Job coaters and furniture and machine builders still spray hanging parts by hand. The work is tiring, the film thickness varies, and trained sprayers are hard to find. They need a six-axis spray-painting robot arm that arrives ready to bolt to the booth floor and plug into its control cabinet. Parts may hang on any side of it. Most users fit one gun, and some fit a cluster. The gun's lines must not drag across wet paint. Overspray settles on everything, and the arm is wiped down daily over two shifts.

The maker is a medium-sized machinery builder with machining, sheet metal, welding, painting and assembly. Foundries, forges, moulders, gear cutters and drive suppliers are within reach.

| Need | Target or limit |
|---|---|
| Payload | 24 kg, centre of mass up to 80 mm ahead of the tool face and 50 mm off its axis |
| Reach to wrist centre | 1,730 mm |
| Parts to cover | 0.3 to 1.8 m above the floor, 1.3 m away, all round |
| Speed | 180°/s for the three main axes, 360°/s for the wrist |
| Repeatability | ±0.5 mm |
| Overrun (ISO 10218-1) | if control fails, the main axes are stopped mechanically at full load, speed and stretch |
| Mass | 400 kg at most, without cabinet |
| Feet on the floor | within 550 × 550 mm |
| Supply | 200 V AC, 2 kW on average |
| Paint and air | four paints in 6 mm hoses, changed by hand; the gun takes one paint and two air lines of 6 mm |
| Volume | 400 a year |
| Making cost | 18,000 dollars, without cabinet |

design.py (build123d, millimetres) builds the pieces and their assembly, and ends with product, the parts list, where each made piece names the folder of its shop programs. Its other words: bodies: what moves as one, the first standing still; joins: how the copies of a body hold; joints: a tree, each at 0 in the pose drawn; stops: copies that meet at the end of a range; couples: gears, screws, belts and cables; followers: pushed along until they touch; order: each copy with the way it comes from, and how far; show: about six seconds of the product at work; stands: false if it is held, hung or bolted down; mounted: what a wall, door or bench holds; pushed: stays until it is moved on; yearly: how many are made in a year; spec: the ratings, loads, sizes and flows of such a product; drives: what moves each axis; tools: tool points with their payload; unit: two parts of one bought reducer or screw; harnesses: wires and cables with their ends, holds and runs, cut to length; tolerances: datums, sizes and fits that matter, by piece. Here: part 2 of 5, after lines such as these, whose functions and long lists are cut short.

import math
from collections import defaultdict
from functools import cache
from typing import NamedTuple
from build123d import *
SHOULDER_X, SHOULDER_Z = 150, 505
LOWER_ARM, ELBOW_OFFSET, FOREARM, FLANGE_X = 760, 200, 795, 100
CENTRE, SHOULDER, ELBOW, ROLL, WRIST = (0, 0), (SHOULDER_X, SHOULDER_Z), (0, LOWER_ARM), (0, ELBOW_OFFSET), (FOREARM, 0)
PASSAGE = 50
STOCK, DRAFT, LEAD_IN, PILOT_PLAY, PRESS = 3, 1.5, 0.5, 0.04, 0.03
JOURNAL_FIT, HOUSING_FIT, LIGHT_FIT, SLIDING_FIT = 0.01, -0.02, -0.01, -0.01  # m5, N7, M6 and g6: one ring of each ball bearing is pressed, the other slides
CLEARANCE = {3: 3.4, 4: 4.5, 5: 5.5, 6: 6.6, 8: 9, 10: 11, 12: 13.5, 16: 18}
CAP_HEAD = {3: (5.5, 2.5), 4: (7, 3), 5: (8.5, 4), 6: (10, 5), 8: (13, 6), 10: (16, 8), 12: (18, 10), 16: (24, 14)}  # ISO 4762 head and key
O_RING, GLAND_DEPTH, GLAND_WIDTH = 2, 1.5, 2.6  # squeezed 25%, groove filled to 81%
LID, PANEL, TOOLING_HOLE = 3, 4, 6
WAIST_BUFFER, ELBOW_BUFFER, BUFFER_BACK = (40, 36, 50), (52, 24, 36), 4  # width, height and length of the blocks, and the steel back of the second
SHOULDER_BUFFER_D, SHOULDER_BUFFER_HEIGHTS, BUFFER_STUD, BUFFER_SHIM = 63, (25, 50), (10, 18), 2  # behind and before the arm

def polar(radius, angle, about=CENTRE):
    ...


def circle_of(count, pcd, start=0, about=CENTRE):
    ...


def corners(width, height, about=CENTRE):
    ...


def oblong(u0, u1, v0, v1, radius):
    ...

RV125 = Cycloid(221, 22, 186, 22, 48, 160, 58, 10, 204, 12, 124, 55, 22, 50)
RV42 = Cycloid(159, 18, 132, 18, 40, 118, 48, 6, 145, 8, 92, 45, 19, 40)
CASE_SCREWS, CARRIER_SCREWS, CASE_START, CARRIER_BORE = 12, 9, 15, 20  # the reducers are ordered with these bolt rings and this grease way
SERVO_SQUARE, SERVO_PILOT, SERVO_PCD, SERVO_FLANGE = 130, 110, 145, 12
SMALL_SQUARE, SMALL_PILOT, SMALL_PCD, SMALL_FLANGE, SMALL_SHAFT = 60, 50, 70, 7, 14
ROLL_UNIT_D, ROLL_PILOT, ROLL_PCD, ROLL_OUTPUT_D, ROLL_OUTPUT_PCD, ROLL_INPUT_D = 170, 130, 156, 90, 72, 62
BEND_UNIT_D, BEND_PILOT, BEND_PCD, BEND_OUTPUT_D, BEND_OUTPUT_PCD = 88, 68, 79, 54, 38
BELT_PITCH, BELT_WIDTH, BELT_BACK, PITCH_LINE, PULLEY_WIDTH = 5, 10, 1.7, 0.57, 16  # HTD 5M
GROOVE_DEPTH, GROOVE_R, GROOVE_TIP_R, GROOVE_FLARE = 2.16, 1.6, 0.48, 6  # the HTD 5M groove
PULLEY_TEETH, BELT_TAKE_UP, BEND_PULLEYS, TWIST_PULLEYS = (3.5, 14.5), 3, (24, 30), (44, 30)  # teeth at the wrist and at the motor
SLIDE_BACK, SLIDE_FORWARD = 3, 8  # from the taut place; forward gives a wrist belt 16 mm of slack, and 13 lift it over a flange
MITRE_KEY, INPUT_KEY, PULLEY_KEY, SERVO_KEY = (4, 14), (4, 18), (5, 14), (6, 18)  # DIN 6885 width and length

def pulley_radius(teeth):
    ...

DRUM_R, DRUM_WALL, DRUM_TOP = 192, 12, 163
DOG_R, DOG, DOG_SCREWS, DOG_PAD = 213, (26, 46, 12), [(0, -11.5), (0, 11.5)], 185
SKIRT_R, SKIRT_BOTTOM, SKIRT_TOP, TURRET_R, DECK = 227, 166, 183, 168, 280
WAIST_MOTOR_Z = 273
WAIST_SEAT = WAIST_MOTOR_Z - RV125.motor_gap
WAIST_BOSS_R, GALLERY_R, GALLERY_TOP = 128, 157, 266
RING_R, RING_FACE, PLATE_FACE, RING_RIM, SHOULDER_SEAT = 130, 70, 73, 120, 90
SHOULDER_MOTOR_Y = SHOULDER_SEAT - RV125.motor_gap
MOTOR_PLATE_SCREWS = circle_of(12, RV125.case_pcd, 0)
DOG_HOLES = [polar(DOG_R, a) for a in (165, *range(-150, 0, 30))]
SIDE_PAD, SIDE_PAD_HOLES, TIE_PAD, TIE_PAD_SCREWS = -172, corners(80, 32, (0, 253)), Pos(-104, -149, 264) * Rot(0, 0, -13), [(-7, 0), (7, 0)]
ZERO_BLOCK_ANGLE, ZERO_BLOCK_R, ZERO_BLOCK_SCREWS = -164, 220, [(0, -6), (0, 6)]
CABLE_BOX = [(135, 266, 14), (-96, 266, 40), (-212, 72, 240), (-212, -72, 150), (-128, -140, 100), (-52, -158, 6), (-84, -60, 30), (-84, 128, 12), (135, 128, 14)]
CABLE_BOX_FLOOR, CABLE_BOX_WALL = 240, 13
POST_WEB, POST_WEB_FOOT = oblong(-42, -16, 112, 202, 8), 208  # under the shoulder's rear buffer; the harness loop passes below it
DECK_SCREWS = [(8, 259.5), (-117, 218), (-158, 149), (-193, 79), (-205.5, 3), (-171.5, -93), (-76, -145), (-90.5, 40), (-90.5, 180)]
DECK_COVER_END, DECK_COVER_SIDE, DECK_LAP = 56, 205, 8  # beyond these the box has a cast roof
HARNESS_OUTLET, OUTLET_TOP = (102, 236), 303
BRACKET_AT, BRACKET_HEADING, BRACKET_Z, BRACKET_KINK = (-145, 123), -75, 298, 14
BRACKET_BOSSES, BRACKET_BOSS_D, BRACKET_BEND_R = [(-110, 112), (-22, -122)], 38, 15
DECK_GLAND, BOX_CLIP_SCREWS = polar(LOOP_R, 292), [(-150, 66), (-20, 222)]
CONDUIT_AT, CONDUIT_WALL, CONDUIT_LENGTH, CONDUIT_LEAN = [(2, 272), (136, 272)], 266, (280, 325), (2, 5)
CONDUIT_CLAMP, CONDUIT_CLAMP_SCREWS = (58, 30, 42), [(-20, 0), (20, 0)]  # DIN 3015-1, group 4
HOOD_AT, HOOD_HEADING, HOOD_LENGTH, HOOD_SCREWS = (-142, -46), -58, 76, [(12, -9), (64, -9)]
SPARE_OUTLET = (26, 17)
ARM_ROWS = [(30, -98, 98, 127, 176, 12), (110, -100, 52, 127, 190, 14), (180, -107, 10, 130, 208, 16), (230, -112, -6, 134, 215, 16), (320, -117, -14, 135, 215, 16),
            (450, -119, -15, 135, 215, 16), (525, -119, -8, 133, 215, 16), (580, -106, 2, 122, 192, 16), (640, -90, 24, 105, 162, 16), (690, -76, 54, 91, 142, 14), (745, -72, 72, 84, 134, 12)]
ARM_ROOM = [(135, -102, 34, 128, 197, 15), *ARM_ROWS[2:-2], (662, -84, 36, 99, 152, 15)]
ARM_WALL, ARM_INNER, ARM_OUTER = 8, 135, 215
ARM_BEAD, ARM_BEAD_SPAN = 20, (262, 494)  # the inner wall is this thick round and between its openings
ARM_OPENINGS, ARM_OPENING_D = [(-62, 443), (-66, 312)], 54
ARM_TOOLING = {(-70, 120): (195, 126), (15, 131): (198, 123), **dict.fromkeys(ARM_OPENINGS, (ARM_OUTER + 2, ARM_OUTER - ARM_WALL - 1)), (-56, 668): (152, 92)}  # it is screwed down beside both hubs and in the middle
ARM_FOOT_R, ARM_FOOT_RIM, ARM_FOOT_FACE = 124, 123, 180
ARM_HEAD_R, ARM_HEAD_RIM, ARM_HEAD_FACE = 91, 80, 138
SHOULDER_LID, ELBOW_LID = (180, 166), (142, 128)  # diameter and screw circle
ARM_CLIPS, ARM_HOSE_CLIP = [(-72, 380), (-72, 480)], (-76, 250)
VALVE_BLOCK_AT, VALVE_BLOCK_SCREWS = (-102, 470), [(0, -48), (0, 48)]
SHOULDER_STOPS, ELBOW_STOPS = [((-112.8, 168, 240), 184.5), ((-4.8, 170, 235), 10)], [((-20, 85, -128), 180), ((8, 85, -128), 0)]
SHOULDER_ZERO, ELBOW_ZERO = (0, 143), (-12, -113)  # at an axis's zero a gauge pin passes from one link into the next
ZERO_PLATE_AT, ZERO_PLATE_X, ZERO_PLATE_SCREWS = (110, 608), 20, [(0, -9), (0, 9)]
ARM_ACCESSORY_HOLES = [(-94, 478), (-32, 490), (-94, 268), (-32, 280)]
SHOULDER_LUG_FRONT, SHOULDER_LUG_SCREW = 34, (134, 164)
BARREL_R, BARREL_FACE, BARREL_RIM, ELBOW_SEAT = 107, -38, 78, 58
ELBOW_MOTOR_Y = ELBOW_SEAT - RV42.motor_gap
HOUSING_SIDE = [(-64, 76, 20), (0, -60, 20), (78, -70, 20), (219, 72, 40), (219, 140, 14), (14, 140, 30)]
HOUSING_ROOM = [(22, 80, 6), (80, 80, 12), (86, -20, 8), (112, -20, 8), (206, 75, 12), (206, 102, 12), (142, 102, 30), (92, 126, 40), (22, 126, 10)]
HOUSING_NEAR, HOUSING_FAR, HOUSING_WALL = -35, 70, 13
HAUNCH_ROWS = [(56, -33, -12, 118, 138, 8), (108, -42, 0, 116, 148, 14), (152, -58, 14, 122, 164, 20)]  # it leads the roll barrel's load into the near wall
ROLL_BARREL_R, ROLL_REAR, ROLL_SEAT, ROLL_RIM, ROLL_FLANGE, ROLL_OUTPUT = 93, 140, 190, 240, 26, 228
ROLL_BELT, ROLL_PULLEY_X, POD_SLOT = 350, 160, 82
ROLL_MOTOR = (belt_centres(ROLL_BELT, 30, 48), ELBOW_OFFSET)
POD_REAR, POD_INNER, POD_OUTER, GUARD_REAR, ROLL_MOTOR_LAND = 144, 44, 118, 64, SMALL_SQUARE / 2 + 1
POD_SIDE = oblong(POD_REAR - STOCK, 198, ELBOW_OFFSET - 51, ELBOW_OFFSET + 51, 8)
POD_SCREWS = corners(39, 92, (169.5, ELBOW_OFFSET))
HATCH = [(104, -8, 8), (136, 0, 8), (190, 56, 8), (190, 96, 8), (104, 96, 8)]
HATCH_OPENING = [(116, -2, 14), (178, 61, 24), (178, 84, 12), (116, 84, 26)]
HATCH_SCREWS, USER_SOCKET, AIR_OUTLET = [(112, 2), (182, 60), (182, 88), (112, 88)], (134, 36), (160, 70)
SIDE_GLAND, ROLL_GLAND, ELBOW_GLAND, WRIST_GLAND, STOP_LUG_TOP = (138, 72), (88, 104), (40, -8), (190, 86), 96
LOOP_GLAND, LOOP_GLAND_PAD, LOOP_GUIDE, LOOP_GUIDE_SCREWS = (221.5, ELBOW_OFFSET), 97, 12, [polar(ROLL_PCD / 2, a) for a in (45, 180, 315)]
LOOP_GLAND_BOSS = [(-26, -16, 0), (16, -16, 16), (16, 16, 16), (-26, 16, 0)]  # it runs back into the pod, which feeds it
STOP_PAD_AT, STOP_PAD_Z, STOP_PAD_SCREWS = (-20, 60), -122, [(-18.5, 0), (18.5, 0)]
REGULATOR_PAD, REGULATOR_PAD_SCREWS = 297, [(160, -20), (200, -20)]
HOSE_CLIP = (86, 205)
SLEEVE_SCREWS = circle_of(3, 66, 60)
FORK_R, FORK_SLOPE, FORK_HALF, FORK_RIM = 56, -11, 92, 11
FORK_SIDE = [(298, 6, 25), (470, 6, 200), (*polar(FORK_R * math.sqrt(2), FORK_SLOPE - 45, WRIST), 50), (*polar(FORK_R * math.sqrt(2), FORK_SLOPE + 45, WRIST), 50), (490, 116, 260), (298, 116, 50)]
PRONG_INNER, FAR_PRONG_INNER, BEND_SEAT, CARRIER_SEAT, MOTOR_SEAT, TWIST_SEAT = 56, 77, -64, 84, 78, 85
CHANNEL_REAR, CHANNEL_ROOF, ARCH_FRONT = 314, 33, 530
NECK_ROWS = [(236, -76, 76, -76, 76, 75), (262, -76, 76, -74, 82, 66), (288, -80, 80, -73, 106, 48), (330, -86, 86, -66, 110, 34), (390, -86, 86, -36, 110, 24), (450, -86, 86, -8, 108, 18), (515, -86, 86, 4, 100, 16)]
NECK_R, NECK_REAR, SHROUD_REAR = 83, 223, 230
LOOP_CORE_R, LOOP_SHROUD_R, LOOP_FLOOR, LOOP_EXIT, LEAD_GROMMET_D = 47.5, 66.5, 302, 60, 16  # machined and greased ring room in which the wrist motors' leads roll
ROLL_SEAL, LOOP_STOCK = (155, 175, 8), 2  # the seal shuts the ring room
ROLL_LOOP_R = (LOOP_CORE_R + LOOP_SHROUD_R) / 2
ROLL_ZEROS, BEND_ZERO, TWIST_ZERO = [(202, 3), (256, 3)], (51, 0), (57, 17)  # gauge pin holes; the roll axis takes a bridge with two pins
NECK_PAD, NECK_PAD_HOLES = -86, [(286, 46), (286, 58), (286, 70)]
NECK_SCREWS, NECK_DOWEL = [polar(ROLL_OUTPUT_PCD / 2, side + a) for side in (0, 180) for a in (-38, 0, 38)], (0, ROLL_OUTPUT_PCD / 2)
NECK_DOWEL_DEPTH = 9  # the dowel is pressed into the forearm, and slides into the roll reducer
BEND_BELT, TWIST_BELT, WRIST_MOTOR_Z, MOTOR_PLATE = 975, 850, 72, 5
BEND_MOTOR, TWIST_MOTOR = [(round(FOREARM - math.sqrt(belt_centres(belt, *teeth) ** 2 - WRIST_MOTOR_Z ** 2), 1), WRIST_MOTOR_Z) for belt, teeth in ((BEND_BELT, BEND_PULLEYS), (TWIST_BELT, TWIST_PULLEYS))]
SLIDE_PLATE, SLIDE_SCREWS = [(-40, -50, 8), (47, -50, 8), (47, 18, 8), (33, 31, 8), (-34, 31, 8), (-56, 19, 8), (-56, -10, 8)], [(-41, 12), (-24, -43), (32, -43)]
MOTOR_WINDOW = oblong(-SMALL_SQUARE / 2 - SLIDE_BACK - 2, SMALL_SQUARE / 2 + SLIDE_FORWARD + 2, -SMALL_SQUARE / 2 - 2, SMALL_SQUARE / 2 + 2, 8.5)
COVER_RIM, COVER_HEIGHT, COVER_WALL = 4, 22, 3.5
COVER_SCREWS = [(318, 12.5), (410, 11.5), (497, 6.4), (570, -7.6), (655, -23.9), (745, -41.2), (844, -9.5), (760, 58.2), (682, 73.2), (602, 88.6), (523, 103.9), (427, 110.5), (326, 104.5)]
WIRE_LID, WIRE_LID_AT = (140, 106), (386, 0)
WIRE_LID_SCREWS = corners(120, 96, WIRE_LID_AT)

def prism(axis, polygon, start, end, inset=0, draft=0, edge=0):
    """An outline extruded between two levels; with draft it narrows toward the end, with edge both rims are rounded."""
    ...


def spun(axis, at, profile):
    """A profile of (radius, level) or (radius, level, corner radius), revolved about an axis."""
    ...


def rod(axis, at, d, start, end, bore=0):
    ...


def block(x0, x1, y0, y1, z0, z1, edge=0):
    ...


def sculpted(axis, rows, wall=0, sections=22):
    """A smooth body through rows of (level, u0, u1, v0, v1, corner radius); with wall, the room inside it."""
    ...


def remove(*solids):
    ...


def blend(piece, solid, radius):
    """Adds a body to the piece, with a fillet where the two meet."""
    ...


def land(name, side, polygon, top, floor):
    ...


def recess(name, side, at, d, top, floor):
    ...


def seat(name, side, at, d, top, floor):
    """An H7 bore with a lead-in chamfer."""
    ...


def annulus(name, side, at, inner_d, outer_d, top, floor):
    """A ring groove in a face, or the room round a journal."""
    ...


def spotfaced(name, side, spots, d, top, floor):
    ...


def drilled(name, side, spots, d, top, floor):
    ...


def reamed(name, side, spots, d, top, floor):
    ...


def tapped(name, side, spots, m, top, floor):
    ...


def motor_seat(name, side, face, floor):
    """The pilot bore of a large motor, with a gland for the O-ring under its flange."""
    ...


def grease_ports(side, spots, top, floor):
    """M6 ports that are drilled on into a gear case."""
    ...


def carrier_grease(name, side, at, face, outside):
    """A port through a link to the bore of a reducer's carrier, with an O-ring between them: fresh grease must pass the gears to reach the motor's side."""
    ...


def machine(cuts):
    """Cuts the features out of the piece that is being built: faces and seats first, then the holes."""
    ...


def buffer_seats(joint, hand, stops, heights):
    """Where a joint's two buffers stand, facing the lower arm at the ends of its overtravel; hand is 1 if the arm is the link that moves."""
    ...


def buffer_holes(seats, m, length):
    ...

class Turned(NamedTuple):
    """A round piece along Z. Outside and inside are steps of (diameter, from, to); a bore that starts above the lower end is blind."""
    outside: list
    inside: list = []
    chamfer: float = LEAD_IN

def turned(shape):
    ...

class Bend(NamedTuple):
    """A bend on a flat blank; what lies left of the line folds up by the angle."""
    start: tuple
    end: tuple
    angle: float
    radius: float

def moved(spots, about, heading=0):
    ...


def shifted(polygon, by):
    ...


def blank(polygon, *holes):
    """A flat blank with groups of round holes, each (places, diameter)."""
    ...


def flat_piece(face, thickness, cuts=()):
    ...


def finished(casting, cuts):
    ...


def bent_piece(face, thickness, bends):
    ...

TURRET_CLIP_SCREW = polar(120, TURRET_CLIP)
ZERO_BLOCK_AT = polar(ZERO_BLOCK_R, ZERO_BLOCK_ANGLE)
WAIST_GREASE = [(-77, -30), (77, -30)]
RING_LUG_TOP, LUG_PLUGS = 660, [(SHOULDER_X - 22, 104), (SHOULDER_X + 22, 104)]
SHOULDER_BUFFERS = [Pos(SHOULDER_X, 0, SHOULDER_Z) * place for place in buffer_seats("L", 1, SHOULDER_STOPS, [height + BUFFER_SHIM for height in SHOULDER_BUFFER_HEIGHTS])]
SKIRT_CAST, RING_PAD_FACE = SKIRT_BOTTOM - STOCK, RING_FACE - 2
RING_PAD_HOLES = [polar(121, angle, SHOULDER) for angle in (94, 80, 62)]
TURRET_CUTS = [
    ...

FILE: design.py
    tapped("clip screw", "-Z", [TURRET_CLIP_SCREW], 6, SKIRT_TOP, SKIRT_TOP + 12),
    tapped("range dog holes", "-Z", DOG_HOLES, 12, SKIRT_BOTTOM, SKIRT_TOP + 4),
    drilled("dog screws", "-Z", moved(DOG_SCREWS, (DOG_R, 0)), 12.5, SKIRT_BOTTOM, DOG_PAD + 0.5),
    land("waist motor face", "+Z", [(*p, 40) for p in corners(143, 143)], WAIST_MOTOR_Z + 14, WAIST_MOTOR_Z),
    *motor_seat("waist motor", "+Z", WAIST_MOTOR_Z, WAIST_MOTOR_Z - 22),
    *grease_ports("+Z", WAIST_GREASE, DECK, WAIST_MOTOR_Z - 23),
    tapped("waist motor screws", "+Z", circle_of(4, SERVO_PCD, 45), 8, WAIST_MOTOR_Z, WAIST_MOTOR_Z - 15),
    spotfaced("bracket seats", "+Z", BRACKET_BOSSES, BRACKET_BOSS_D + 4, BRACKET_Z + STOCK, BRACKET_Z),
    tapped("bracket bolts", "+Z", BRACKET_BOSSES, 12, BRACKET_Z, BRACKET_Z - 23),
    tapped("deck screws", "+Z", DECK_SCREWS, 5, DECK, DECK - 11),
    tapped("motor lead gland", "+Z", [DECK_GLAND], 25, DECK, GALLERY_TOP - 3),
    tapped("zero block screws", "+Z", moved(ZERO_BLOCK_SCREWS, ZERO_BLOCK_AT, ZERO_BLOCK_ANGLE), 5, SKIRT_TOP, SKIRT_TOP - 11),
    tapped("accessory holes", "+Z", LUG_PLUGS, 10, RING_LUG_TOP, RING_LUG_TOP - 13),
    recess("ring rim", "+Y", SHOULDER, 2 * RING_R + 4, RING_RIM + STOCK, RING_RIM),
    recess("shoulder reducer seat", "+Y", SHOULDER, RV125.flange_d + 1, RING_RIM, SHOULDER_SEAT),
    seat("shoulder reducer pilot", "+Y", SHOULDER, RV125.body_d, SHOULDER_SEAT, RING_FACE - STOCK - 1),
    tapped("shoulder reducer screws", "+Y", circle_of(CASE_SCREWS, RV125.case_pcd, CASE_START, SHOULDER), 10, SHOULDER_SEAT, RING_FACE - 6),
    reamed("zero pin hole", "+Y", moved([SHOULDER_ZERO], SHOULDER), 6, RING_RIM, RING_FACE + 8),
    recess("motor plate face", "-Y", SHOULDER, 225, RING_FACE - STOCK, PLATE_FACE),
    tapped("motor plate screws", "+Y", moved(MOTOR_PLATE_SCREWS, SHOULDER), 6, SHOULDER_SEAT, RING_FACE - 5),
    tapped("box clip screws", "+Z", BOX_CLIP_SCREWS, 6, CABLE_BOX_FLOOR, CABLE_BOX_FLOOR - 12),
    *(tapped("conduit clip screws", "+Y", moved(CONDUIT_CLAMP_SCREWS, at, lean), 6, CONDUIT_WALL, CONDUIT_WALL - depth) for at, lean, depth in zip(CONDUIT_AT, CONDUIT_LEAN, (CABLE_BOX_WALL + 2, 12))),
    tapped("harness outlet", "+Z", [HARNESS_OUTLET], 25, OUTLET_TOP, OUTLET_TOP - 14),
    *buffer_holes(SHOULDER_BUFFERS, *BUFFER_STUD),
    tapped("accessory holes", "-Y", RING_PAD_HOLES, 6, RING_PAD_FACE, RING_PAD_FACE + 14),
    tapped("accessory holes", "-Y", SIDE_PAD_HOLES, 6, SIDE_PAD, SIDE_PAD + 10),
    tapped("accessory holes", "-Y", TIE_PAD_SCREWS, 5, 0, 11.5)._replace(place=TIE_PAD),
]


@cache
def turret_casting():
    with BuildPart() as piece:
        # skirt, step and drum
        add(spun("Z", CENTRE, [(0, SKIRT_CAST), (SKIRT_R, SKIRT_CAST), (SKIRT_R - 0.5, SKIRT_TOP, 2.5), (202, SKIRT_TOP, 3), (199, 203, 12), (TURRET_R + 2, 210, 22), (TURRET_R, DECK, 5), (0, DECK)]))
        # cable box, swept up underneath to pass over the battery box
        under = spun("Z", CENTRE, [(0, SKIRT_TOP - 2), (205, SKIRT_TOP - 2), (245, 218, 30), (320, 232), (320, DECK + 1), (0, DECK + 1)])
        add(prism("Z", CABLE_BOX, SKIRT_TOP - 4, DECK) & under)
        # scallops in the step at the zero pointer and the rear dog hole, and the seat of the dog's screws
        remove(*(spun("Z", at, [(0, SKIRT_TOP), (27, SKIRT_TOP), (27, SKIRT_TOP + 18, 6), (0, SKIRT_TOP + 18)]) for at in (ZERO_BLOCK_AT, DOG_HOLES[0])))
        add(prism("Z", oblong(190, DOG_R + 12, -DOG[1] / 2, DOG[1] / 2, 8), SKIRT_TOP - 4, DOG_PAD))
        # cheek, shoulder ring and its lug
        blend(piece, prism("Y", [(-72, DECK - 24, 8), (104, DECK - 24, 8), (262, 455, 10), (150, 560, 10), (29, 540, 10)], RING_FACE + 2, RING_RIM - 2, edge=7), 8)
        blend(piece, spun("Y", SHOULDER, [(0, RING_FACE - STOCK), (111, RING_FACE - STOCK), (112, RING_FACE + 1), (RING_R, RING_FACE + 1, 5), (RING_R, RING_RIM + STOCK), (0, RING_RIM + STOCK)]), 3)
        blend(piece, block(SHOULDER_X - 38, SHOULDER_X + 38, 80, 116, 615, RING_LUG_TOP, edge=4), 5)
        remove(prism("Y", oblong(SHOULDER_X - 9, SHOULDER_X + 9, RING_LUG_TOP - 18, RING_LUG_TOP + 10, 5), RING_FACE, RING_RIM))
        add(rod("Y", SHOULDER, 2 * RING_R - 3, RING_PAD_FACE, RING_FACE + 6, 220) & prism("Y", [(*SHOULDER, 0), *((*polar(160, angle, SHOULDER), 0) for angle in (54, 102))], 0, RING_RIM))
        remove(prism("Y", [(-32, DECK + 12, 8), (90, DECK + 12, 8), (120, 362, 8), (26, 420, 8)], RING_FACE - 10, RING_FACE + 26, edge=6))
        # front wall, which wraps the waist motor and runs up the ring as a rib
        rows = [(DECK - 10, 0, 0, 166), (340, 34, 6, 166), (420, 99, 16, 166), (490, 120, 22, 166), (610, 112, 22, 166)]
        shell = [Solid.make_loft([Wire.make_circle(r - wall, Plane((x, y, z), x_dir=(-1, 0, 0))) for z, x, y, r in rows]) for wall in (0, 15)]
        add((shell[0] - shell[1]) & prism("X", [(-122, DECK - 6, 0), (100, DECK - 6, 0), (100, 520, 0), (76, 590, 10), (30, 550, 30), (-44, 413, 200)], 60, 320))
        # dome of the harness outlet, and the ear for the paint conduit's clamp
        add(prism("Z", oblong(DECK_COVER_END + 3, CABLE_BOX[0][0] - 1, DECK_COVER_SIDE + 3, CONDUIT_WALL - 1, 14), DECK - 2, OUTLET_TOP, draft=3))
        add(prism("Y", oblong(110, CONDUIT_AT[1][0] + 30, 254, DECK + 2, 6), CONDUIT_WALL - 24, CONDUIT_WALL))
        add(block(155, 192, -14, 14, DECK - 12, DECK + 10, edge=4).rotate(Axis.Z, -35))
        add([block(-52, 52, SIDE_PAD, -150, 226, DECK - 2, edge=3), TIE_PAD * block(-15, 15, 0, 10, -8, 8, edge=2)])  # pads for the user's equipment
        # the shoulder's buffers stand on a post behind the cheek and on a horn before it
        half = SHOULDER_BUFFER_D / 2 + 2
        post = SHOULDER_BUFFERS[0] * prism("Z", oblong(-half, half, -half, half, 24), -54, 0)
        horn = SHOULDER_BUFFERS[1] * prism("Y", [(-half, 0, 3), (-half - 4, -120, 3), (half + 56, -102, 3), (half + 30, -62, 20), (half, 0, 3)], -half, half)
        add([post, horn & under])
        # cored rooms
        remove(spun("Z", CENTRE, [(0, 160), (DRUM_R - DRUM_WALL, 160), (DRUM_R - DRUM_WALL, 188, 6), (GALLERY_R, 196, 12), (GALLERY_R, GALLERY_TOP, 4), (WAIST_BOSS_R, GALLERY_TOP, 4), (WAIST_BOSS_R, SKIRT_TOP - STOCK),
                                  (108, SKIRT_TOP - STOCK), (108, WAIST_SEAT - STOCK), (90, WAIST_SEAT - STOCK), (90, 252, 6), (52, 252), (52, DECK + 2), (0, DECK + 2)]))
        room = prism("Z", CABLE_BOX, CABLE_BOX_FLOOR, DECK + 1, inset=CABLE_BOX_WALL) & block(-250, HARNESS_OUTLET[0] + 16, -150, 300, 200, 300)
        roof = [(CABLE_BOX[-2][0] - CABLE_BOX_WALL, 110, 0), (140, 110, 0), (140, 270, 0), (DECK_COVER_END - DECK_LAP, 270, 0), (DECK_COVER_END - DECK_LAP, DECK_COVER_SIDE + DECK_LAP, 6), (CABLE_BOX[-2][0] - CABLE_BOX_WALL, DECK_COVER_SIDE + DECK_LAP, 24)]
        remove(room - [rod("Z", CENTRE, 2 * WAIST_BOSS_R + 12, 200, 300), prism("Z", roof, GALLERY_TOP, DECK + 2)], *(rod("Z", at, d, CABLE_BOX_FLOOR, GALLERY_TOP) for at, d in (((-88, 134), 50), ((72, 139), 36))))
        remove(block(HARNESS_OUTLET[0] - 32, HARNESS_OUTLET[0] + 16, HARNESS_OUTLET[1] - 16, HARNESS_OUTLET[1] + 13.5, CABLE_BOX_FLOOR + 8, OUTLET_TOP - 11, edge=3))
        remove(spun("Y", SHOULDER, [(0, 60), (90, 60), (90, SHOULDER_SEAT + STOCK), (108, SHOULDER_SEAT + STOCK), (108, 130), (0, 130)]))
        remove(prism("Z", [(*p, 38) for p in corners(137, 137)], WAIST_MOTOR_Z + 2.5, DECK + 10), rod("Z", *moved([SPARE_OUTLET], HOOD_AT, HOOD_HEADING), 33, GALLERY_TOP - 4, DECK + 1))
        for at in BRACKET_BOSSES:
            add([rod("Z", at, BRACKET_BOSS_D, GALLERY_TOP + 2 if at[1] < 0 else CABLE_BOX_FLOOR - 2, BRACKET_Z + 2), rod("Z", at, BRACKET_BOSS_D + 2 * DECK_LAP + 4, GALLERY_TOP + 2, DECK)])
        # a web across the gallery stands the post on the box's floor, and ties that floor and the horn to the reducer's boss
        blend(piece, prism("Z", POST_WEB, POST_WEB_FOOT, DECK - 2), 3)
    return piece.part


def make_turret():
    return finished(turret_casting(), TURRET_CUTS)

def deck_cover_blank():
    """It lies on the box's rim all round, and on a collar round the bracket's boss."""
    tongue = [(CABLE_BOX[-2][0], DECK_COVER_SIDE, 12), (DECK_COVER_END, DECK_COVER_SIDE, 4), (DECK_COVER_END, CONDUIT_WALL, 4)]
    with BuildSketch() as sketch:
        add(blank(CABLE_BOX[1:-2] + tongue, (DECK_SCREWS + moved(HOOD_SCREWS, HOOD_AT, HOOD_HEADING), CLEARANCE[5]), (moved([SPARE_OUTLET], HOOD_AT, HOOD_HEADING), 20.5)))
        with Locations(max(BRACKET_BOSSES, key=lambda at: at[1])):
            Circle(BRACKET_BOSS_D / 2 + 2.5, mode=Mode.SUBTRACT)
    return sketch.face()


def make_deck_cover():
    return flat_piece(deck_cover_blank(), LID)


HOOD_SHEET = 2
HOOD_BENDS = [Bend((0, v), (HOOD_LENGTH, v), angle, HOOD_SHEET) for v, angle in ((47, -45), (27, -45), (0, 90))]


def outlet_hood_blank():
    """It shields the deck's spare cable outlet."""
    return blank(oblong(0, HOOD_LENGTH, -16, 59, 2), (HOOD_SCREWS, CLEARANCE[5]))


def make_outlet_hood():
    return bent_piece(outlet_hood_blank(), HOOD_SHEET, HOOD_BENDS)


ZERO_SHEET = 2
ZERO_BENDS = [Bend((11.5, 13), (11.5, -13), -90, ZERO_SHEET)]


def zero_pointer_blank():
    """One hangs from the skirt and one stands on the base; at the waist's zero a 4 mm key lies in both notches."""
    return blank([(-7, -13, 2), (30, -13, 2), (30, -2, 0.5), (24, -2, 0.5), (24, 2, 0.5), (30, 2, 0.5), (30, 13, 2), (-7, 13, 2)], (ZERO_BLOCK_SCREWS, CLEARANCE[5]))


def make_zero_pointer():
    return bent_piece(zero_pointer_blank(), ZERO_SHEET, ZERO_BENDS)


PLATE_HEIGHT, PLATE_SCREW_SEAT = PLATE_FACE - SHOULDER_MOTOR_Y, 9
PLATE_GREASE = [("+Y", (0, 21), 94), ("-Y", (0, 21), -94)]
SHOULDER_PLATE = Turned([(220, 0, 15), (188, 15, 27), (174, 27, PLATE_HEIGHT)],
                        [(RV125.body_d + 2 * GLAND_WIDTH, 0, GLAND_DEPTH), (RV125.body_d, GLAND_DEPTH, 6), (126, 6, 25),
                         (SERVO_PILOT, 25, PLATE_HEIGHT - GLAND_DEPTH), (SERVO_PILOT + 2 * GLAND_WIDTH, PLATE_HEIGHT - GLAND_DEPTH, PLATE_HEIGHT)], 1.5)
SHOULDER_PLATE_CUTS = [spotfaced("counterbores", "+Z", MOTOR_PLATE_SCREWS, 11, 15, PLATE_SCREW_SEAT), drilled("plate screws", "+Z", MOTOR_PLATE_SCREWS, CLEARANCE[6], PLATE_SCREW_SEAT, -0.5),
                       tapped("motor screws", "+Z", circle_of(4, SERVO_PCD, 45), 8, PLATE_HEIGHT, PLATE_HEIGHT - 16),
                       *(cut for side, at, top in PLATE_GREASE for cut in grease_ports(side, [at], top, math.copysign(62, top)))]


def make_shoulder_plate():
    return finished(turned(SHOULDER_PLATE), SHOULDER_PLATE_CUTS)


# ================================================================ lower arm
def hub_cuts(name, at, unit, unit_seat, rim, face, radius, lid):
    """One end of the lower arm: a cup over the reducer, and a screw pocket under a lid."""
    output, screws = unit_seat + unit.output, circle_of(CARRIER_SCREWS, unit.carrier_pcd, 0, at)
    return [recess(name + " rim", "-Y", at, 2 * radius + 2, rim - STOCK, rim),
            recess(name + " screw head room", "-Y", at, unit.flange_d + 3, rim, rim + 4),
            recess(name + " case room", "-Y", at, unit.body_d + 5, rim + 4, output - 6),
            seat(name + " carrier pilot", "-Y", at, unit.carrier_d, output - 6, output),
            drilled(name + " carrier screws", "-Y", screws, CLEARANCE[unit.carrier_m], output, output + 18),
            *carrier_grease(name, "-Y", at, output, output + 15),
            recess(name + " lid face", "+Y", at, lid[0] + 4, face + 12, face),
            recess(name + " screw seats", "+Y", at, unit.carrier_pcd + CAP_HEAD[unit.carrier_m][0] + 3, face, output + 15),
            tapped(name + " lid screws", "+Y", circle_of(4, lid[1], 45, at), 5, face, face - 11)]


LOWER_ARM_CUTS = [
    *hub_cuts("shoulder", CENTRE, RV125, SHOULDER_SEAT, ARM_FOOT_RIM, ARM_FOOT_FACE, ARM_FOOT_R, SHOULDER_LID),
    *hub_cuts("elbow", ELBOW, RV42, ELBOW_SEAT, ARM_HEAD_RIM, ARM_HEAD_FACE, ARM_HEAD_R, ELBOW_LID),
    reamed("shoulder zero pin hole", "-Y", [SHOULDER_ZERO], 6, ARM_FOOT_RIM, ARM_FOOT_RIM + 9),
    reamed("elbow zero pin hole", "-Y", moved([ELBOW_ZERO], ELBOW), 6, ARM_HEAD_RIM, ARM_HEAD_RIM + 12),
    tapped("accessory holes", "-Y", [(ELBOW_ZERO[0], 622)], 6, ARM_HEAD_RIM, ARM_HEAD_RIM + 12),
    tapped("accessory holes", "+X", [SHOULDER_LUG_SCREW], 5, SHOULDER_LUG_FRONT, SHOULDER_LUG_FRONT - 12),
    tapped("zero plate screws", "+X", moved(ZERO_PLATE_SCREWS, ZERO_PLATE_AT), 4, ZERO_PLATE_X, ZERO_PLATE_X - 10),
    *(drilled("tooling holes", "+Y", [at], TOOLING_HOLE, *levels) for at, levels in ARM_TOOLING.items()),
    tapped("clip and valve screws", "+Y", [*ARM_CLIPS, ARM_HOSE_CLIP] + moved(VALVE_BLOCK_SCREWS, VALVE_BLOCK_AT), 6, ARM_OUTER + 2, ARM_OUTER - ARM_WALL - 3),
    tapped("accessory holes", "-Y", ARM_ACCESSORY_HOLES, 6, ARM_INNER - 3, ARM_INNER + 8),
]


@cache
def lower_arm_casting():
    with BuildPart() as piece:
        add(sculpted("Z", ARM_ROWS))
        for at, radius, rim, face in ((CENTRE, ARM_FOOT_R, ARM_FOOT_RIM, ARM_FOOT_FACE), (ELBOW, ARM_HEAD_R, ARM_HEAD_RIM, ARM_HEAD_FACE)):
            blend(piece, spun("Y", at, [(0, rim - STOCK), (radius, rim - STOCK), (radius * 0.9, face + 2, 12), (0, face + 2)]), 8)
        add(prism("Y", [(-86, 236, 10), (-36, 236, 10), (-36, 534, 10), (-111, 534, 8), (-111, 406, 8), (-86, 380, 10)], ARM_OUTER - 6, ARM_OUTER + 2, draft=20))  # clip rail
        # lug at the shoulder with its sunk face, stop lug at the elbow, the zero mark's boss, and the bosses for accessories
        blend(piece, block(-36, SHOULDER_LUG_FRONT, ARM_FOOT_RIM + 1, 152, 122, 184, edge=5), 2.5)
        remove(prism("Y", oblong(-26, 18, 153, 177, 5), ARM_FOOT_RIM, ARM_FOOT_RIM + 4, draft=20))
        (rear, _, reach), (front, _, _) = [at for at, _ in ELBOW_STOPS]
        blend(piece, block(-40, ZERO_PLATE_X, 100, 135, 586, 632, edge=5), 5)
        add(block(rear, front, ARM_HEAD_RIM, 120, LOWER_ARM + reach - ELBOW_BUFFER[0] / 2 - 2, 680, edge=1.5))
        add(spun("Y", (-88, LOWER_ARM + 28), [(0, 96), (10, 96, 3), (10, 126, 2), (0, 126)]))
        add([spun("Y", at, [(0, ARM_INNER - 3), (7, ARM_INNER - 3, 1), (12, ARM_INNER + 3), (0, ARM_INNER + 3)]) for at in ARM_ACCESSORY_HOLES])
        bead = [(ARM_INNER - 10, ARM_BEAD_SPAN[0] - 90, 0), (ARM_INNER + ARM_BEAD, ARM_BEAD_SPAN[0], 40), (ARM_INNER + ARM_BEAD, ARM_BEAD_SPAN[1], 40), (ARM_INNER - 30, ARM_BEAD_SPAN[1] + 200, 0), (ARM_HEAD_RIM, ARM_BEAD_SPAN[1] + 200, 0)]
        remove(sculpted("Z", ARM_ROOM, ARM_WALL) - prism("X", bead, -150, 50))
        for at in ARM_OPENINGS:
            remove(rod("Y", at, ARM_OPENING_D, ARM_INNER - 10, ARM_INNER + ARM_BEAD + 2))
        for at, unit, unit_seat in ((CENTRE, RV125, SHOULDER_SEAT), (ELBOW, RV42, ELBOW_SEAT)):
            output, pocket = unit_seat + unit.output, unit.carrier_pcd / 2 + CAP_HEAD[unit.carrier_m][0] / 2 + 4
            remove(spun("Y", at, [(0, 60), (unit.body_d / 2 - 1, 60), (unit.body_d / 2 - 1, output - 9), (unit.carrier_d / 2 - STOCK, output - 9), (unit.carrier_d / 2 - STOCK, output - STOCK), (0, output - STOCK)]))
            remove(spun("Y", at, [(0, output + 17), (pocket, output + 17, 2), (pocket + 2, output + 60), (0, output + 60)]))
    return piece.part


def make_lower_arm():
    return finished(lower_arm_casting(), LOWER_ARM_CUTS)


def zero_plate_blank():
    """The elbow's zero mark is its notch."""
    return blank([(-9, -16, 2), (9, -16, 2), (9, 16, 2), (-9, 16, 2), (-9, 2, 0.5), (-4, 2, 0.5), (-4, -2, 0.5), (-9, -2, 0.5)], (ZERO_PLATE_SCREWS, CLEARANCE[4]))


def make_zero_plate():
    return flat_piece(zero_plate_blank(), PANEL)


def lid_blank(d, pcd):
    with BuildSketch() as sketch:
        Circle(d / 2)
        with PolarLocations(pcd / 2, 4, 45):
            Circle(CLEARANCE[5] / 2, mode=Mode.SUBTRACT)
    return sketch.face()


def make_shoulder_lid():
    return flat_piece(lid_blank(*SHOULDER_LID), LID)


def make_elbow_lid():
    return flat_piece(lid_blank(*ELBOW_LID), LID)


# ================================================================ elbow housing
HATCH_FACE = HOUSING_NEAR - 5
HOUSING_TOOLING = [(130, 31), (167, 69)]
ELBOW_GREASE = [("-Z", (0, 35), -BARREL_R), ("-X", (35, 0), -BARREL_R)]
ELBOW_BUFFERS = buffer_seats("U", -1, ELBOW_STOPS, [ELBOW_BUFFER[2]] * 2)
INLET_ROOM, INLET_ROOF = shifted(oblong(-19, 14, -18, 14, 13), SIDE_GLAND), STOP_LUG_TOP - 15  # the harness inlet's boss is cored from inside
PLUG_RELIEF, PLUG_RELIEF_FLOOR = oblong(-36, -100, 26, -26, 11), BARREL_FACE + 6
BARREL_BOSS = Rot(0, -12, 0) * Pos(-BARREL_R - 2, 52)
ELBOW_HOUSING_CUTS = [
    recess("barrel rim", "+Y", CENTRE, 196, BARREL_RIM + STOCK, BARREL_RIM),
    recess("reducer seat", "+Y", CENTRE, RV42.flange_d + 1, BARREL_RIM, ELBOW_SEAT),
    seat("reducer pilot", "+Y", CENTRE, RV42.body_d, ELBOW_SEAT, ELBOW_SEAT - RV42.rear - 2),
    tapped("reducer screws", "+Y", circle_of(CASE_SCREWS, RV42.case_pcd, CASE_START), 6, ELBOW_SEAT, ELBOW_SEAT - 14),
    tapped("harness glands", "+Y", [ROLL_GLAND, WRIST_GLAND], 20, HOUSING_FAR, HOUSING_FAR - HOUSING_WALL - 3),
    tapped("harness inlet", "+Y", [SIDE_GLAND], 25, STOP_LUG_TOP, INLET_ROOF - 4),
    tapped("loop gland", "+Y", [LOOP_GLAND], 20, LOOP_GLAND_PAD, LOOP_GLAND_PAD - 17),
    reamed("elbow zero pin hole", "+Y", [ELBOW_ZERO], 6, 74, 43),
    tapped("tooling holes", "+Y", HOUSING_TOOLING, TOOLING_HOLE, HOUSING_FAR, HOUSING_FAR - HOUSING_WALL - 2),
    land("pod face", "+Y", oblong(POD_REAR - 14, 209, ELBOW_OFFSET - 62, ELBOW_OFFSET + 62, 11), POD_OUTER + STOCK, POD_OUTER),
    tapped("pod lid screws", "+Y", POD_SCREWS, 4, POD_OUTER, POD_OUTER - 11),
    land("roll motor face", "+Y", oblong(POD_REAR - 22, POD_REAR, ELBOW_OFFSET - ROLL_MOTOR_LAND - 10, ELBOW_OFFSET + ROLL_MOTOR_LAND + 10, 10), POD_OUTER, POD_INNER - 2),
    land("motor face", "-Y", [(*p, 11) for p in corners(134, 134)], ELBOW_MOTOR_Y - STOCK, ELBOW_MOTOR_Y),
    land("room for the power plug's nut", "-Y", PLUG_RELIEF, BARREL_FACE - 1, PLUG_RELIEF_FLOOR),
    *motor_seat("motor", "-Y", ELBOW_MOTOR_Y, ELBOW_SEAT - RV42.rear),
    tapped("motor screws", "-Y", circle_of(4, SERVO_PCD, 45), 8, ELBOW_MOTOR_Y, ELBOW_MOTOR_Y + 16),
    land("hatch face", "-Y", oblong(92, 204, -22, 108, 11), HATCH_FACE - 2, HATCH_FACE),
    tapped("hatch screws", "-Y", HATCH_SCREWS, 5, HATCH_FACE, HATCH_FACE + 14),
    tapped("accessory holes", "-Y", [(4, -92), (84, -37), (-85, -36), (-82, 45)], 6, BARREL_FACE, BARREL_FACE + 12),
    recess("roll rim", "+X", ROLL, 2 * ROLL_BARREL_R + 16, ROLL_RIM + STOCK, ROLL_RIM),
    seat("roll seal seat", "+X", ROLL, ROLL_SEAL[1], ROLL_RIM, ROLL_RIM - ROLL_SEAL[2]),
    recess("roll reducer seat", "+X", ROLL, ROLL_UNIT_D + 2, ROLL_RIM - ROLL_SEAL[2], ROLL_SEAT),
    seat("roll reducer pilot", "+X", ROLL, ROLL_PILOT, ROLL_SEAT, ROLL_SEAT - 14),
    tapped("roll reducer screws", "+X", circle_of(8, ROLL_PCD, 22.5, ROLL), 6, ROLL_SEAT, ROLL_SEAT - 17),
    recess("sleeve face", "-X", ROLL, 80, ROLL_REAR - STOCK, ROLL_REAR),
    seat("sleeve pilot", "-X", ROLL, PASSAGE + 4, ROLL_REAR, ROLL_REAR + 11),
    recess("roll motor opening", "-X", ROLL_MOTOR, SMALL_PILOT + BELT_TAKE_UP, POD_REAR, ROLL_REAR + 11),
    drilled("roll motor screws", "-X", circle_of(4, SMALL_PCD, 45, ROLL_MOTOR), CLEARANCE[4] + BELT_TAKE_UP, POD_REAR, ROLL_REAR + 11),
    tapped("sleeve screws", "+X", moved(SLEEVE_SCREWS, ROLL), 4, ROLL_REAR + 10, ROLL_REAR - STOCK - 2),
    tapped("accessory pad", "-X", [(19, -22), (19, -8), (19, 50)], 6, -124, -112),
    tapped("regulator bracket screws", "+Z", REGULATOR_PAD_SCREWS, 6, REGULATOR_PAD, REGULATOR_PAD - 17),
    tapped("lead gland", "+Z", [ELBOW_GLAND], 20, 140, 122),
    reamed("roll zero pin hole", "+Z", ROLL_ZEROS[:1], 4, REGULATOR_PAD, REGULATOR_PAD - 6),
    *buffer_holes(ELBOW_BUFFERS, 5, 12 - BUFFER_BACK),
    tapped("stop pad screws", "-Z", moved(STOP_PAD_SCREWS, STOP_PAD_AT), 5, STOP_PAD_Z, STOP_PAD_Z + 14),
    *(cut for side, at, top in ELBOW_GREASE for cut in grease_ports(side, [at], top, 1 - SERVO_PILOT / 2)),
]


@cache
def elbow_housing_casting():
    with BuildPart() as piece:
        add(prism("Y", HOUSING_SIDE, HOUSING_NEAR, HOUSING_FAR, edge=8))
        blend(piece, spun("Y", CENTRE, [(0, BARREL_FACE), (BARREL_R - 3, BARREL_FACE, 5), (BARREL_R, 50, 20), (94, 73, 10), (93, BARREL_RIM + STOCK), (0, BARREL_RIM + STOCK)]), 6)
        blend(piece, spun("X", ROLL, [(0, ROLL_REAR - STOCK), (ROLL_BARREL_R - 3, ROLL_REAR - STOCK, 16), (ROLL_BARREL_R, ROLL_RIM + STOCK), (0, ROLL_RIM + STOCK)]), 14)
        add(sculpted("X", HAUNCH_ROWS, sections=6))
        add(prism("Y", POD_SIDE, POD_INNER, POD_OUTER + STOCK))  # pod over the roll belt
        add(prism("Y", HATCH, HOUSING_NEAR + 4, HATCH_FACE - 2))
        add(prism("Y", shifted(LOOP_GLAND_BOSS, LOOP_GLAND), NECK_R - 1, LOOP_GLAND_PAD))
        # the buffers' abutments: an ear on the roof's corner, and the boss of the harness inlet
        half, level = ELBOW_BUFFER[0] / 2, ELBOW_STOPS[0][0][1]
        add(ELBOW_BUFFERS[0] * prism("Y", [(-half, 0, 2), (-half, -30, 6), (4, -30, 10), (half, -10, 4), (half, 0, 2)], 44 - level, STOP_LUG_TOP - level))
        add(ELBOW_BUFFERS[1] * prism("Y", [(-half - 4, 0, 2), (-half - 4, -53, 20), (half - 10, -53, 20), (half, 0, 2)], HOUSING_FAR - 4 - level, STOP_LUG_TOP - level))
        add(BARREL_BOSS * spun("X", CENTRE, [(0, 0), (8, 0, 2), (13, 18), (0, 18)]))
        # guard over the motor's sockets, accessory pad, stop lug and regulator pad
        add(prism("Y", [(-114, -22, 14), (-80, -40, 8), (-60, 70, 8), (-108, 58, 20)], BARREL_FACE + 1, 14, edge=5))
        add(prism("Y", [(-124, -34, 5), (-80, -56, 5), (-30, 92, 5), (-124, 62, 5)], 8, 30, edge=3))
        add(block(STOP_PAD_AT[0] - 28, STOP_PAD_AT[0] + 28, 44, 74, STOP_PAD_Z, -84, edge=4))
        blend(piece, block(150, 210, -50, 10, 262, REGULATOR_PAD, edge=2), 4)
        # cored rooms
        remove(prism("Y", [(*p, 13) for p in corners(138, 138)], BARREL_FACE - 1, ELBOW_MOTOR_Y - 2))
        remove(*(rod("Y", at, 30, BARREL_FACE - 1, ELBOW_MOTOR_Y - 2) for at in corners(116, 116)))  # scallops for the key at the motor's screws
        remove(spun("Y", CENTRE, [(0, 0), (52, 0), (52, 41), (63, 41), (63, ELBOW_SEAT + STOCK), (77, ELBOW_SEAT + STOCK), (77, 90), (0, 90)]))
        remove(spun("Y", CENTRE, oblong(81, BARREL_R - 10, ELBOW_MOTOR_Y + 7, ELBOW_SEAT - 8, 5)) - [rod(side[1], at, 14, top, -70) for side, at, top in ELBOW_GREASE])
        remove(prism("Y", [(46, 72, 4), (72, 46, 4), (92, 46, 4), (92, 92, 4), (46, 92, 4)], ELBOW_MOTOR_Y + 6, ELBOW_SEAT - 7))
        remove(prism("Y", HOUSING_ROOM, HOUSING_NEAR + HOUSING_WALL, HOUSING_FAR - HOUSING_WALL, edge=5), prism("Y", HATCH_OPENING, HATCH_FACE - 3, 0))
        remove(prism("Y", INLET_ROOM, HOUSING_FAR - 2 * HOUSING_WALL, INLET_ROOF, edge=2))
        remove(spun("X", ROLL, [(0, 130), (24, 130), (24, ROLL_REAR + 10), (66, ROLL_REAR + 10, 5), (66, ROLL_SEAT - 13), (62, ROLL_SEAT - 13), (62, ROLL_SEAT + STOCK), (83, ROLL_SEAT + STOCK), (83, ROLL_RIM + 10), (0, ROLL_RIM + 10)]))
        remove(rod("X", ROLL_MOTOR, SMALL_PILOT - STOCK, ROLL_REAR - 10, ROLL_REAR + 12))
        low, high = ELBOW_OFFSET - POD_SLOT / 2, ELBOW_OFFSET + POD_SLOT / 2
        remove(prism("Y", [(ROLL_REAR + 10, low, 0), (ROLL_SEAT - 12, low, 8), (ROLL_SEAT - 12, high, 8), (ROLL_REAR + 10, high, 0)], 20, POD_OUTER + 25))
    return piece.part


def make_elbow_housing():
    return finished(elbow_housing_casting(), ELBOW_HOUSING_CUTS)


HATCH_PLATE = 5
HATCH_CUTS = [tapped("user socket", "+Z", [USER_SOCKET], 20, HATCH_PLATE, -3), tapped("air outlet", "+Z", [AIR_OUTLET], 10, HATCH_PLATE, -3)]


def hatch_blank():
    return blank(HATCH, (HATCH_SCREWS, CLEARANCE[5]))


def make_hatch():
    return flat_piece(hatch_blank(), HATCH_PLATE, HATCH_CUTS)


def pod_lid_blank():
    """It closes the belt pod, and runs back along the roll motor as a guard that carries the hose clip."""
    return blank([(GUARD_REAR, ELBOW_OFFSET - 32, 10), *POD_SIDE, (GUARD_REAR, ELBOW_OFFSET + 32, 10)], (POD_SCREWS, CLEARANCE[4]), ([HOSE_CLIP], CLEARANCE[6]))


def make_pod_lid():
    return flat_piece(pod_lid_blank(), LID)


STOP_PAD = 8


def stop_pad_blank():
    """The fork that takes the dial gauge when the elbow's zero is set."""
    return blank([(-26, -14, 5), (-11, -14, 2), (-11, 6, 4), (11, 6, 4), (11, -14, 2), (26, -14, 5), (26, 14, 5), (-26, 14, 5)])


STOP_PAD_CUTS = [drilled("screws", "+Z", STOP_PAD_SCREWS, CLEARANCE[5], STOP_PAD, -1)]


def make_stop_pad():
    return flat_piece(stop_pad_blank(), STOP_PAD, STOP_PAD_CUTS)


GUIDE_SLEEVE = Turned([(76, -4, 0), (PASSAGE + 4 - PILOT_PLAY, 0, ROLL_OUTPUT - ROLL_REAR - 1)], [(PASSAGE, -4, ROLL_OUTPUT - ROLL_REAR - 1)])
GUIDE_SLEEVE_CUTS = [drilled("screws", "-Z", SLEEVE_SCREWS, CLEARANCE[4], -4, 0.5)]


def make_guide_sleeve():
    return finished(turned(GUIDE_SLEEVE), GUIDE_SLEEVE_CUTS)


def make_loop_guide():
    """It lies on the roll reducer's flange, covers the screw heads, and leads the wrist motors' leads from their gland into the ring room."""
    with BuildPart() as piece:
        add(turned(Turned([(ROLL_UNIT_D + 1, 0, LOOP_GUIDE)], [(2 * LOOP_SHROUD_R - 3, 0, LOOP_GUIDE)])))
        remove(prism("Z", [(44, -7, 0), (90, -7, 0), (90, 5, 0), (65, 5, 24), (54, 42, 0), (44, 42, 0)], 0, LOOP_GUIDE))
        machine([spotfaced("room for the reducer's screws", "-Z", circle_of(8, ROLL_PCD, 22.5), 11, 0, 7), spotfaced("counterbores", "+Z", LOOP_GUIDE_SCREWS, 8, LOOP_GUIDE, LOOP_GUIDE / 2),
                 drilled("screws", "+Z", LOOP_GUIDE_SCREWS, CLEARANCE[4], LOOP_GUIDE, 0)])
    return piece.part


# ================================================================ belt drives
KEY, KEYWAY, SET_SCREW_Z = PULLEY_KEY[0], 2.3, 9  # DIN 6885 key 5 x 5 on a 14 mm shaft
PULLEY_HUB = {SMALL_SHAFT: 18, ROLL_INPUT_D: 70}
PULLEY_FLANGE, ROLLED_LIP = 1, 0.5


def pulley_blank(teeth, bore):
    """Hub, rim, toothed drum, and a spigot for the second flange."""
    d = round(2 * pulley_radius(teeth), 2)
    return Turned([(PULLEY_HUB[bore], 0, 2), (round(d) + 4, 2, PULLEY_TEETH[0]), (d, *PULLEY_TEETH), (round(d) - 7 - PILOT_PLAY, PULLEY_TEETH[1], PULLEY_WIDTH)], [(bore, 0, PULLEY_WIDTH)], 0.3)


def pulley_groove(teeth):
    """The groove on the x axis as three arcs, each by start, middle and end: tip, root and tip. Straight flanks join them."""
    rim, centre = pulley_radius(teeth), (pulley_radius(teeth) - GROOVE_DEPTH + GROOVE_R, 0)
    flank, beside = Vector(polar(1, GROOVE_FLARE)), Vector(polar(GROOVE_R + GROOVE_TIP_R, 90 + GROOVE_FLARE, centre))
    tip = tuple(beside + flank * (math.sqrt((rim - GROOVE_TIP_R) ** 2 - beside.cross(flank).Z ** 2) - beside.dot(flank)))
    rounding = [polar(GROOVE_TIP_R, angle, tip) for angle in (math.degrees(math.atan2(tip[1], tip[0])), -40, GROOVE_FLARE - 90)]
    return [rounding, [polar(GROOVE_R, angle, centre) for angle in (90 + GROOVE_FLARE, 180, 270 - GROOVE_FLARE)], [(x, -y) for x, y in rounding[::-1]]]


def pulley_cuts(teeth, bore):
    return [tapped("set screw", "-X", [(0, SET_SCREW_Z)], 4, -pulley_radius(teeth), 2 - bore / 2)]


def pulley(teeth, bore):
    with BuildPart() as piece:
        add(turned(pulley_blank(teeth, bore)))
        with BuildLine(mode=Mode.PRIVATE) as groove:
            first, root, last = [ThreePointArc(*arc) for arc in pulley_groove(teeth)]
            Line(first @ 1, root @ 0)
            Line(root @ 1, last @ 0)
            Polyline(last @ 1, last @ 1 + (1, 0), first @ 0 + (1, 0), first @ 0)
        with BuildSketch(Plane.XY.offset(PULLEY_TEETH[0])):
            with PolarLocations(0, teeth):
                add(Face(groove.wire()))
        extrude(amount=PULLEY_WIDTH, mode=Mode.SUBTRACT)
        remove(block(0, bore / 2 + KEYWAY, -KEY / 2, KEY / 2, 0, PULLEY_WIDTH))
        machine(pulley_cuts(teeth, bore))
    return piece.part


def flanged_pulley(teeth):
    """A groove that is rolled into the spigot's face spreads a lip over the flange."""
    r, seat = pulley_blank(teeth, SMALL_SHAFT).outside[-1][0] / 2, PULLEY_TEETH[1] + PULLEY_FLANGE
    with BuildPart() as piece:
        add(pulley(teeth, SMALL_SHAFT))
        add(rod("Z", CENTRE, 2 * (r + ROLLED_LIP), seat, PULLEY_WIDTH, 2 * (r - ROLLED_LIP)))
        remove(spun("Z", CENTRE, [(r - 1.6, PULLEY_WIDTH), (r - 1, seat), (r - 0.4, PULLEY_WIDTH)]))
    return piece.part


def make_pulley_24():
    return flanged_pulley(24)


def make_pulley_30():
    return flanged_pulley(30)


def make_pulley_44():
    return flanged_pulley(44)


def make_open_pulley_30():
    return pulley(30, SMALL_SHAFT)

def make_pulley_48():
    return pulley(48, ROLL_INPUT_D)


SLIDE_PLATE_CUTS = [tapped("motor screws", "+Z", circle_of(4, SMALL_PCD, 45), 4, MOTOR_PLATE, -2)]


def slide_plate_blank():
    with BuildSketch() as sketch:
        add(blank(SLIDE_PLATE, ([CENTRE], SMALL_PILOT + 0.4)))
        with Locations(*moved(SLIDE_SCREWS, ((SLIDE_BACK - SLIDE_FORWARD) / 2, 0))):
            SlotCenterToCenter(SLIDE_BACK + SLIDE_FORWARD, CLEARANCE[4], mode=Mode.SUBTRACT)
    return sketch.face()


def nut_plate_blank():
    """It clamps the roll motor to the pod's wall, wherever the belt's tension has put it. The pod's slot guides it, and its tail lies under a finger at the mouth."""
    return blank(oblong(-31, POD_OUTER - ROLL_MOTOR[0] - BELT_TAKE_UP, 1 - POD_SLOT / 2, POD_SLOT / 2 - 1, 6), ([CENTRE], SMALL_PILOT + 4))


NUT_PLATE_CUTS = SLIDE_PLATE_CUTS


def make_nut_plate():
    return flat_piece(nut_plate_blank(), MOTOR_PLATE, NUT_PLATE_CUTS)


def make_slide_plate():
    return flat_piece(slide_plate_blank(), MOTOR_PLATE, SLIDE_PLATE_CUTS)


# ================================================================ forearm
SLIDE_LAND = [(u + (SLIDE_FORWARD + 1 if u > 0 else -SLIDE_BACK - 1), v + math.copysign(1, v), 8.5) for u, v, _ in SLIDE_PLATE]
FOREARM_CUTS = [
    land("near cover face", "-Y", oblong(270, 885, -90, 150, 32), -FORK_HALF - STOCK, -FORK_HALF),
    land("bend motor land", "-Y", shifted(SLIDE_LAND, BEND_MOTOR), -FORK_HALF, -MOTOR_SEAT),
    *[land("motor window", "-Y", shifted(MOTOR_WINDOW, at), -FORK_HALF, 10 - MOTOR_SEAT) for at in (BEND_MOTOR, TWIST_MOTOR)],
    recess("bend reducer seat", "-Y", WRIST, BEND_UNIT_D + 1, -FORK_HALF, BEND_SEAT),
    seat("bend reducer pilot", "-Y", WRIST, BEND_PILOT, BEND_SEAT, 1 - PRONG_INNER),
    tapped("bend reducer screws", "-Y", circle_of(8, BEND_PCD, 22.5, WRIST), 4, BEND_SEAT, 2 - PRONG_INNER),
    tapped("bend plate screws", "-Y", moved(SLIDE_SCREWS, BEND_MOTOR), 4, -MOTOR_SEAT, 11 - MOTOR_SEAT),
    tapped("near cover screws", "-Y", COVER_SCREWS, 4, -FORK_HALF, 10 - FORK_HALF),
    reamed("bend zero pin hole", "-Y", moved([BEND_ZERO], WRIST), 4, -FORK_HALF, 1 - PRONG_INNER),
    tapped("accessory holes", "-Y", NECK_PAD_HOLES, 6, NECK_PAD, NECK_PAD + 12),
    land("far cover face", "+Y", oblong(270, 885, -90, 150, 32), FORK_HALF + STOCK, FORK_HALF),
    land("twist motor land", "+Y", shifted(SLIDE_LAND, TWIST_MOTOR), FORK_HALF, TWIST_SEAT),
    land("motor window", "+Y", shifted(MOTOR_WINDOW, TWIST_MOTOR), TWIST_SEAT, TWIST_SEAT - 10),
    recess("bearing carrier seat", "+Y", WRIST, 82, FORK_HALF, CARRIER_SEAT),
    seat("bearing carrier pilot", "+Y", WRIST, 54, CARRIER_SEAT, FAR_PRONG_INNER - 1),
    tapped("bearing carrier screws", "+Y", circle_of(4, 68, 45, WRIST), 4, CARRIER_SEAT, FAR_PRONG_INNER - 2),
    tapped("twist plate screws", "+Y", moved(SLIDE_SCREWS, TWIST_MOTOR), 4, TWIST_SEAT, TWIST_SEAT - 11),
    tapped("far cover screws", "+Y", COVER_SCREWS, 4, FORK_HALF, FORK_HALF - 10),
    land("neck screw seats", "-Z", oblong(CHANNEL_REAR, CHANNEL_REAR + 30, -55, 55, 10.5), -80, CHANNEL_ROOF),
    tapped("wire lid screws", "-Z", WIRE_LID_SCREWS, 4, CHANNEL_ROOF, CHANNEL_ROOF + 8),
    reamed("roll zero pin hole", "+Z", ROLL_ZEROS[1:], 4, NECK_R, NECK_R - 9),
    recess("neck face", "-X", CENTRE, 2 * ROLL_LOOP_R, NECK_REAR - STOCK, NECK_REAR),
    annulus("seal journal", "-X", CENTRE, ROLL_SEAL[0], ROLL_SEAL[0] + 38, SHROUD_REAR - 1, ROLL_RIM + 1),
    annulus("ring room", "-X", CENTRE, 2 * LOOP_CORE_R, 2 * LOOP_SHROUD_R, NECK_REAR, LOOP_FLOOR),
    drilled("lead grommet", "-X", [polar(ROLL_LOOP_R, LOOP_EXIT)], LEAD_GROMMET_D, LOOP_FLOOR, CHANNEL_REAR + 1),
    seat("roll output pilot", "-X", CENTRE, ROLL_OUTPUT_D, NECK_REAR, ROLL_OUTPUT),
    drilled("neck screws", "-X", NECK_SCREWS, CLEARANCE[8], ROLL_OUTPUT, CHANNEL_REAR + 1),
    reamed("neck dowel", "-X", [NECK_DOWEL], 6 + LIGHT_FIT, ROLL_OUTPUT, ROLL_OUTPUT + NECK_DOWEL_DEPTH),
]


@cache
def forearm_casting():
    with BuildPart() as piece:
        add(prism("Y", FORK_SIDE, -FORK_HALF - STOCK, FORK_HALF + STOCK))
        blend(piece, sculpted("X", NECK_ROWS, sections=16), 6)
        blend(piece, spun("X", CENTRE, [(0, SHROUD_REAR), (NECK_R, SHROUD_REAR), (NECK_R, ROLL_RIM + 5, 3), (0, ROLL_RIM + 5)]), 2)
        add(rod("X", CENTRE, 2 * (LOOP_CORE_R + LOOP_STOCK), NECK_REAR - STOCK, SHROUD_REAR))
        add(block(276, 304, NECK_PAD, -40, 36, 80, edge=3))
        # ring room round the neck, which keeps the leads out of the hose passage
        core, shroud, floor = LOOP_CORE_R + LOOP_STOCK, LOOP_SHROUD_R - LOOP_STOCK, LOOP_FLOOR - LOOP_STOCK
        remove(spun("X", CENTRE, [(core, NECK_REAR), (shroud + 5, NECK_REAR), (shroud + 5, SHROUD_REAR), (shroud, SHROUD_REAR + 8), (shroud, floor, 4), (core, floor, 4)]))
        # hose channel under the arch, and the gap between the prongs
        remove(prism("Z", oblong(CHANNEL_REAR + 2, 700, -PRONG_INNER, PRONG_INNER, 10), -100, CHANNEL_ROOF))
        remove(prism("Z", [(ARCH_FRONT, -PRONG_INNER, 40), (900, -PRONG_INNER, 0), (900, FAR_PRONG_INNER, 0), (690, FAR_PRONG_INNER, 40), (630, PRONG_INNER, 40), (ARCH_FRONT, PRONG_INNER, 40)], -100, 140))
        # belt pockets in both prongs
        pocket = prism("Y", FORK_SIDE, -110, 110, inset=FORK_RIM)
        near = [(280, -105, 0), (880, -105, 0), (880, BEND_SEAT - 2, 0), (560, BEND_SEAT - 2, 10), (540, -MOTOR_SEAT - 2, 10), (280, -MOTOR_SEAT - 2, 0)]
        far = [(280, TWIST_SEAT + 2, 0), (540, TWIST_SEAT + 2, 10), (560, 64, 10), (628, 64, 30), (690, CARRIER_SEAT + 2, 30), (880, CARRIER_SEAT + 2, 0), (880, 105, 0), (280, 105, 0)]
        remove(pocket & prism("Z", near, -100, 140), pocket & prism("Z", far, -100, 140))
        # motor room with its windows, and the hose passage
        remove(prism("Y", [(CHANNEL_REAR, CHANNEL_ROOF + 6, 4), (ARCH_FRONT - 8, CHANNEL_ROOF + 6, 4), (ARCH_FRONT - 8, 103, 4), (480, 109, 30), (334, 109, 20), (CHANNEL_REAR, 95, 12)], 8 - MOTOR_SEAT, TWIST_SEAT - 8, edge=3))
        remove(prism("Z", [(*p, 18) for p in corners(*WIRE_LID, WIRE_LID_AT)], CHANNEL_ROOF - 1, CHANNEL_ROOF + 7, inset=10))
        for at in (BEND_MOTOR, TWIST_MOTOR):
            remove(prism("Y", shifted(MOTOR_WINDOW, at), -90, 90, inset=2))
        remove(rod("X", CENTRE, PASSAGE + 2, 210, CHANNEL_REAR + 10))
    return piece.part


def make_forearm():
    return finished(forearm_casting(), FOREARM_CUTS)


def wire_lid_blank():
    return blank([(*p, 6) for p in corners(*WIRE_LID, WIRE_LID_AT)], (WIRE_LID_SCREWS, CLEARANCE[4]))


def make_wire_lid():
    return flat_piece(wire_lid_blank(), LID)


def cover_cuts(hand):
    under, over = ("-Z", "+Z")[::hand]
    return [land("joint face", under, oblong(270, 885, -90, 150, 32), -2 * hand, 0), drilled("screws", under, COVER_SCREWS, CLEARANCE[4], 0, hand * (COVER_RIM + 0.5))]
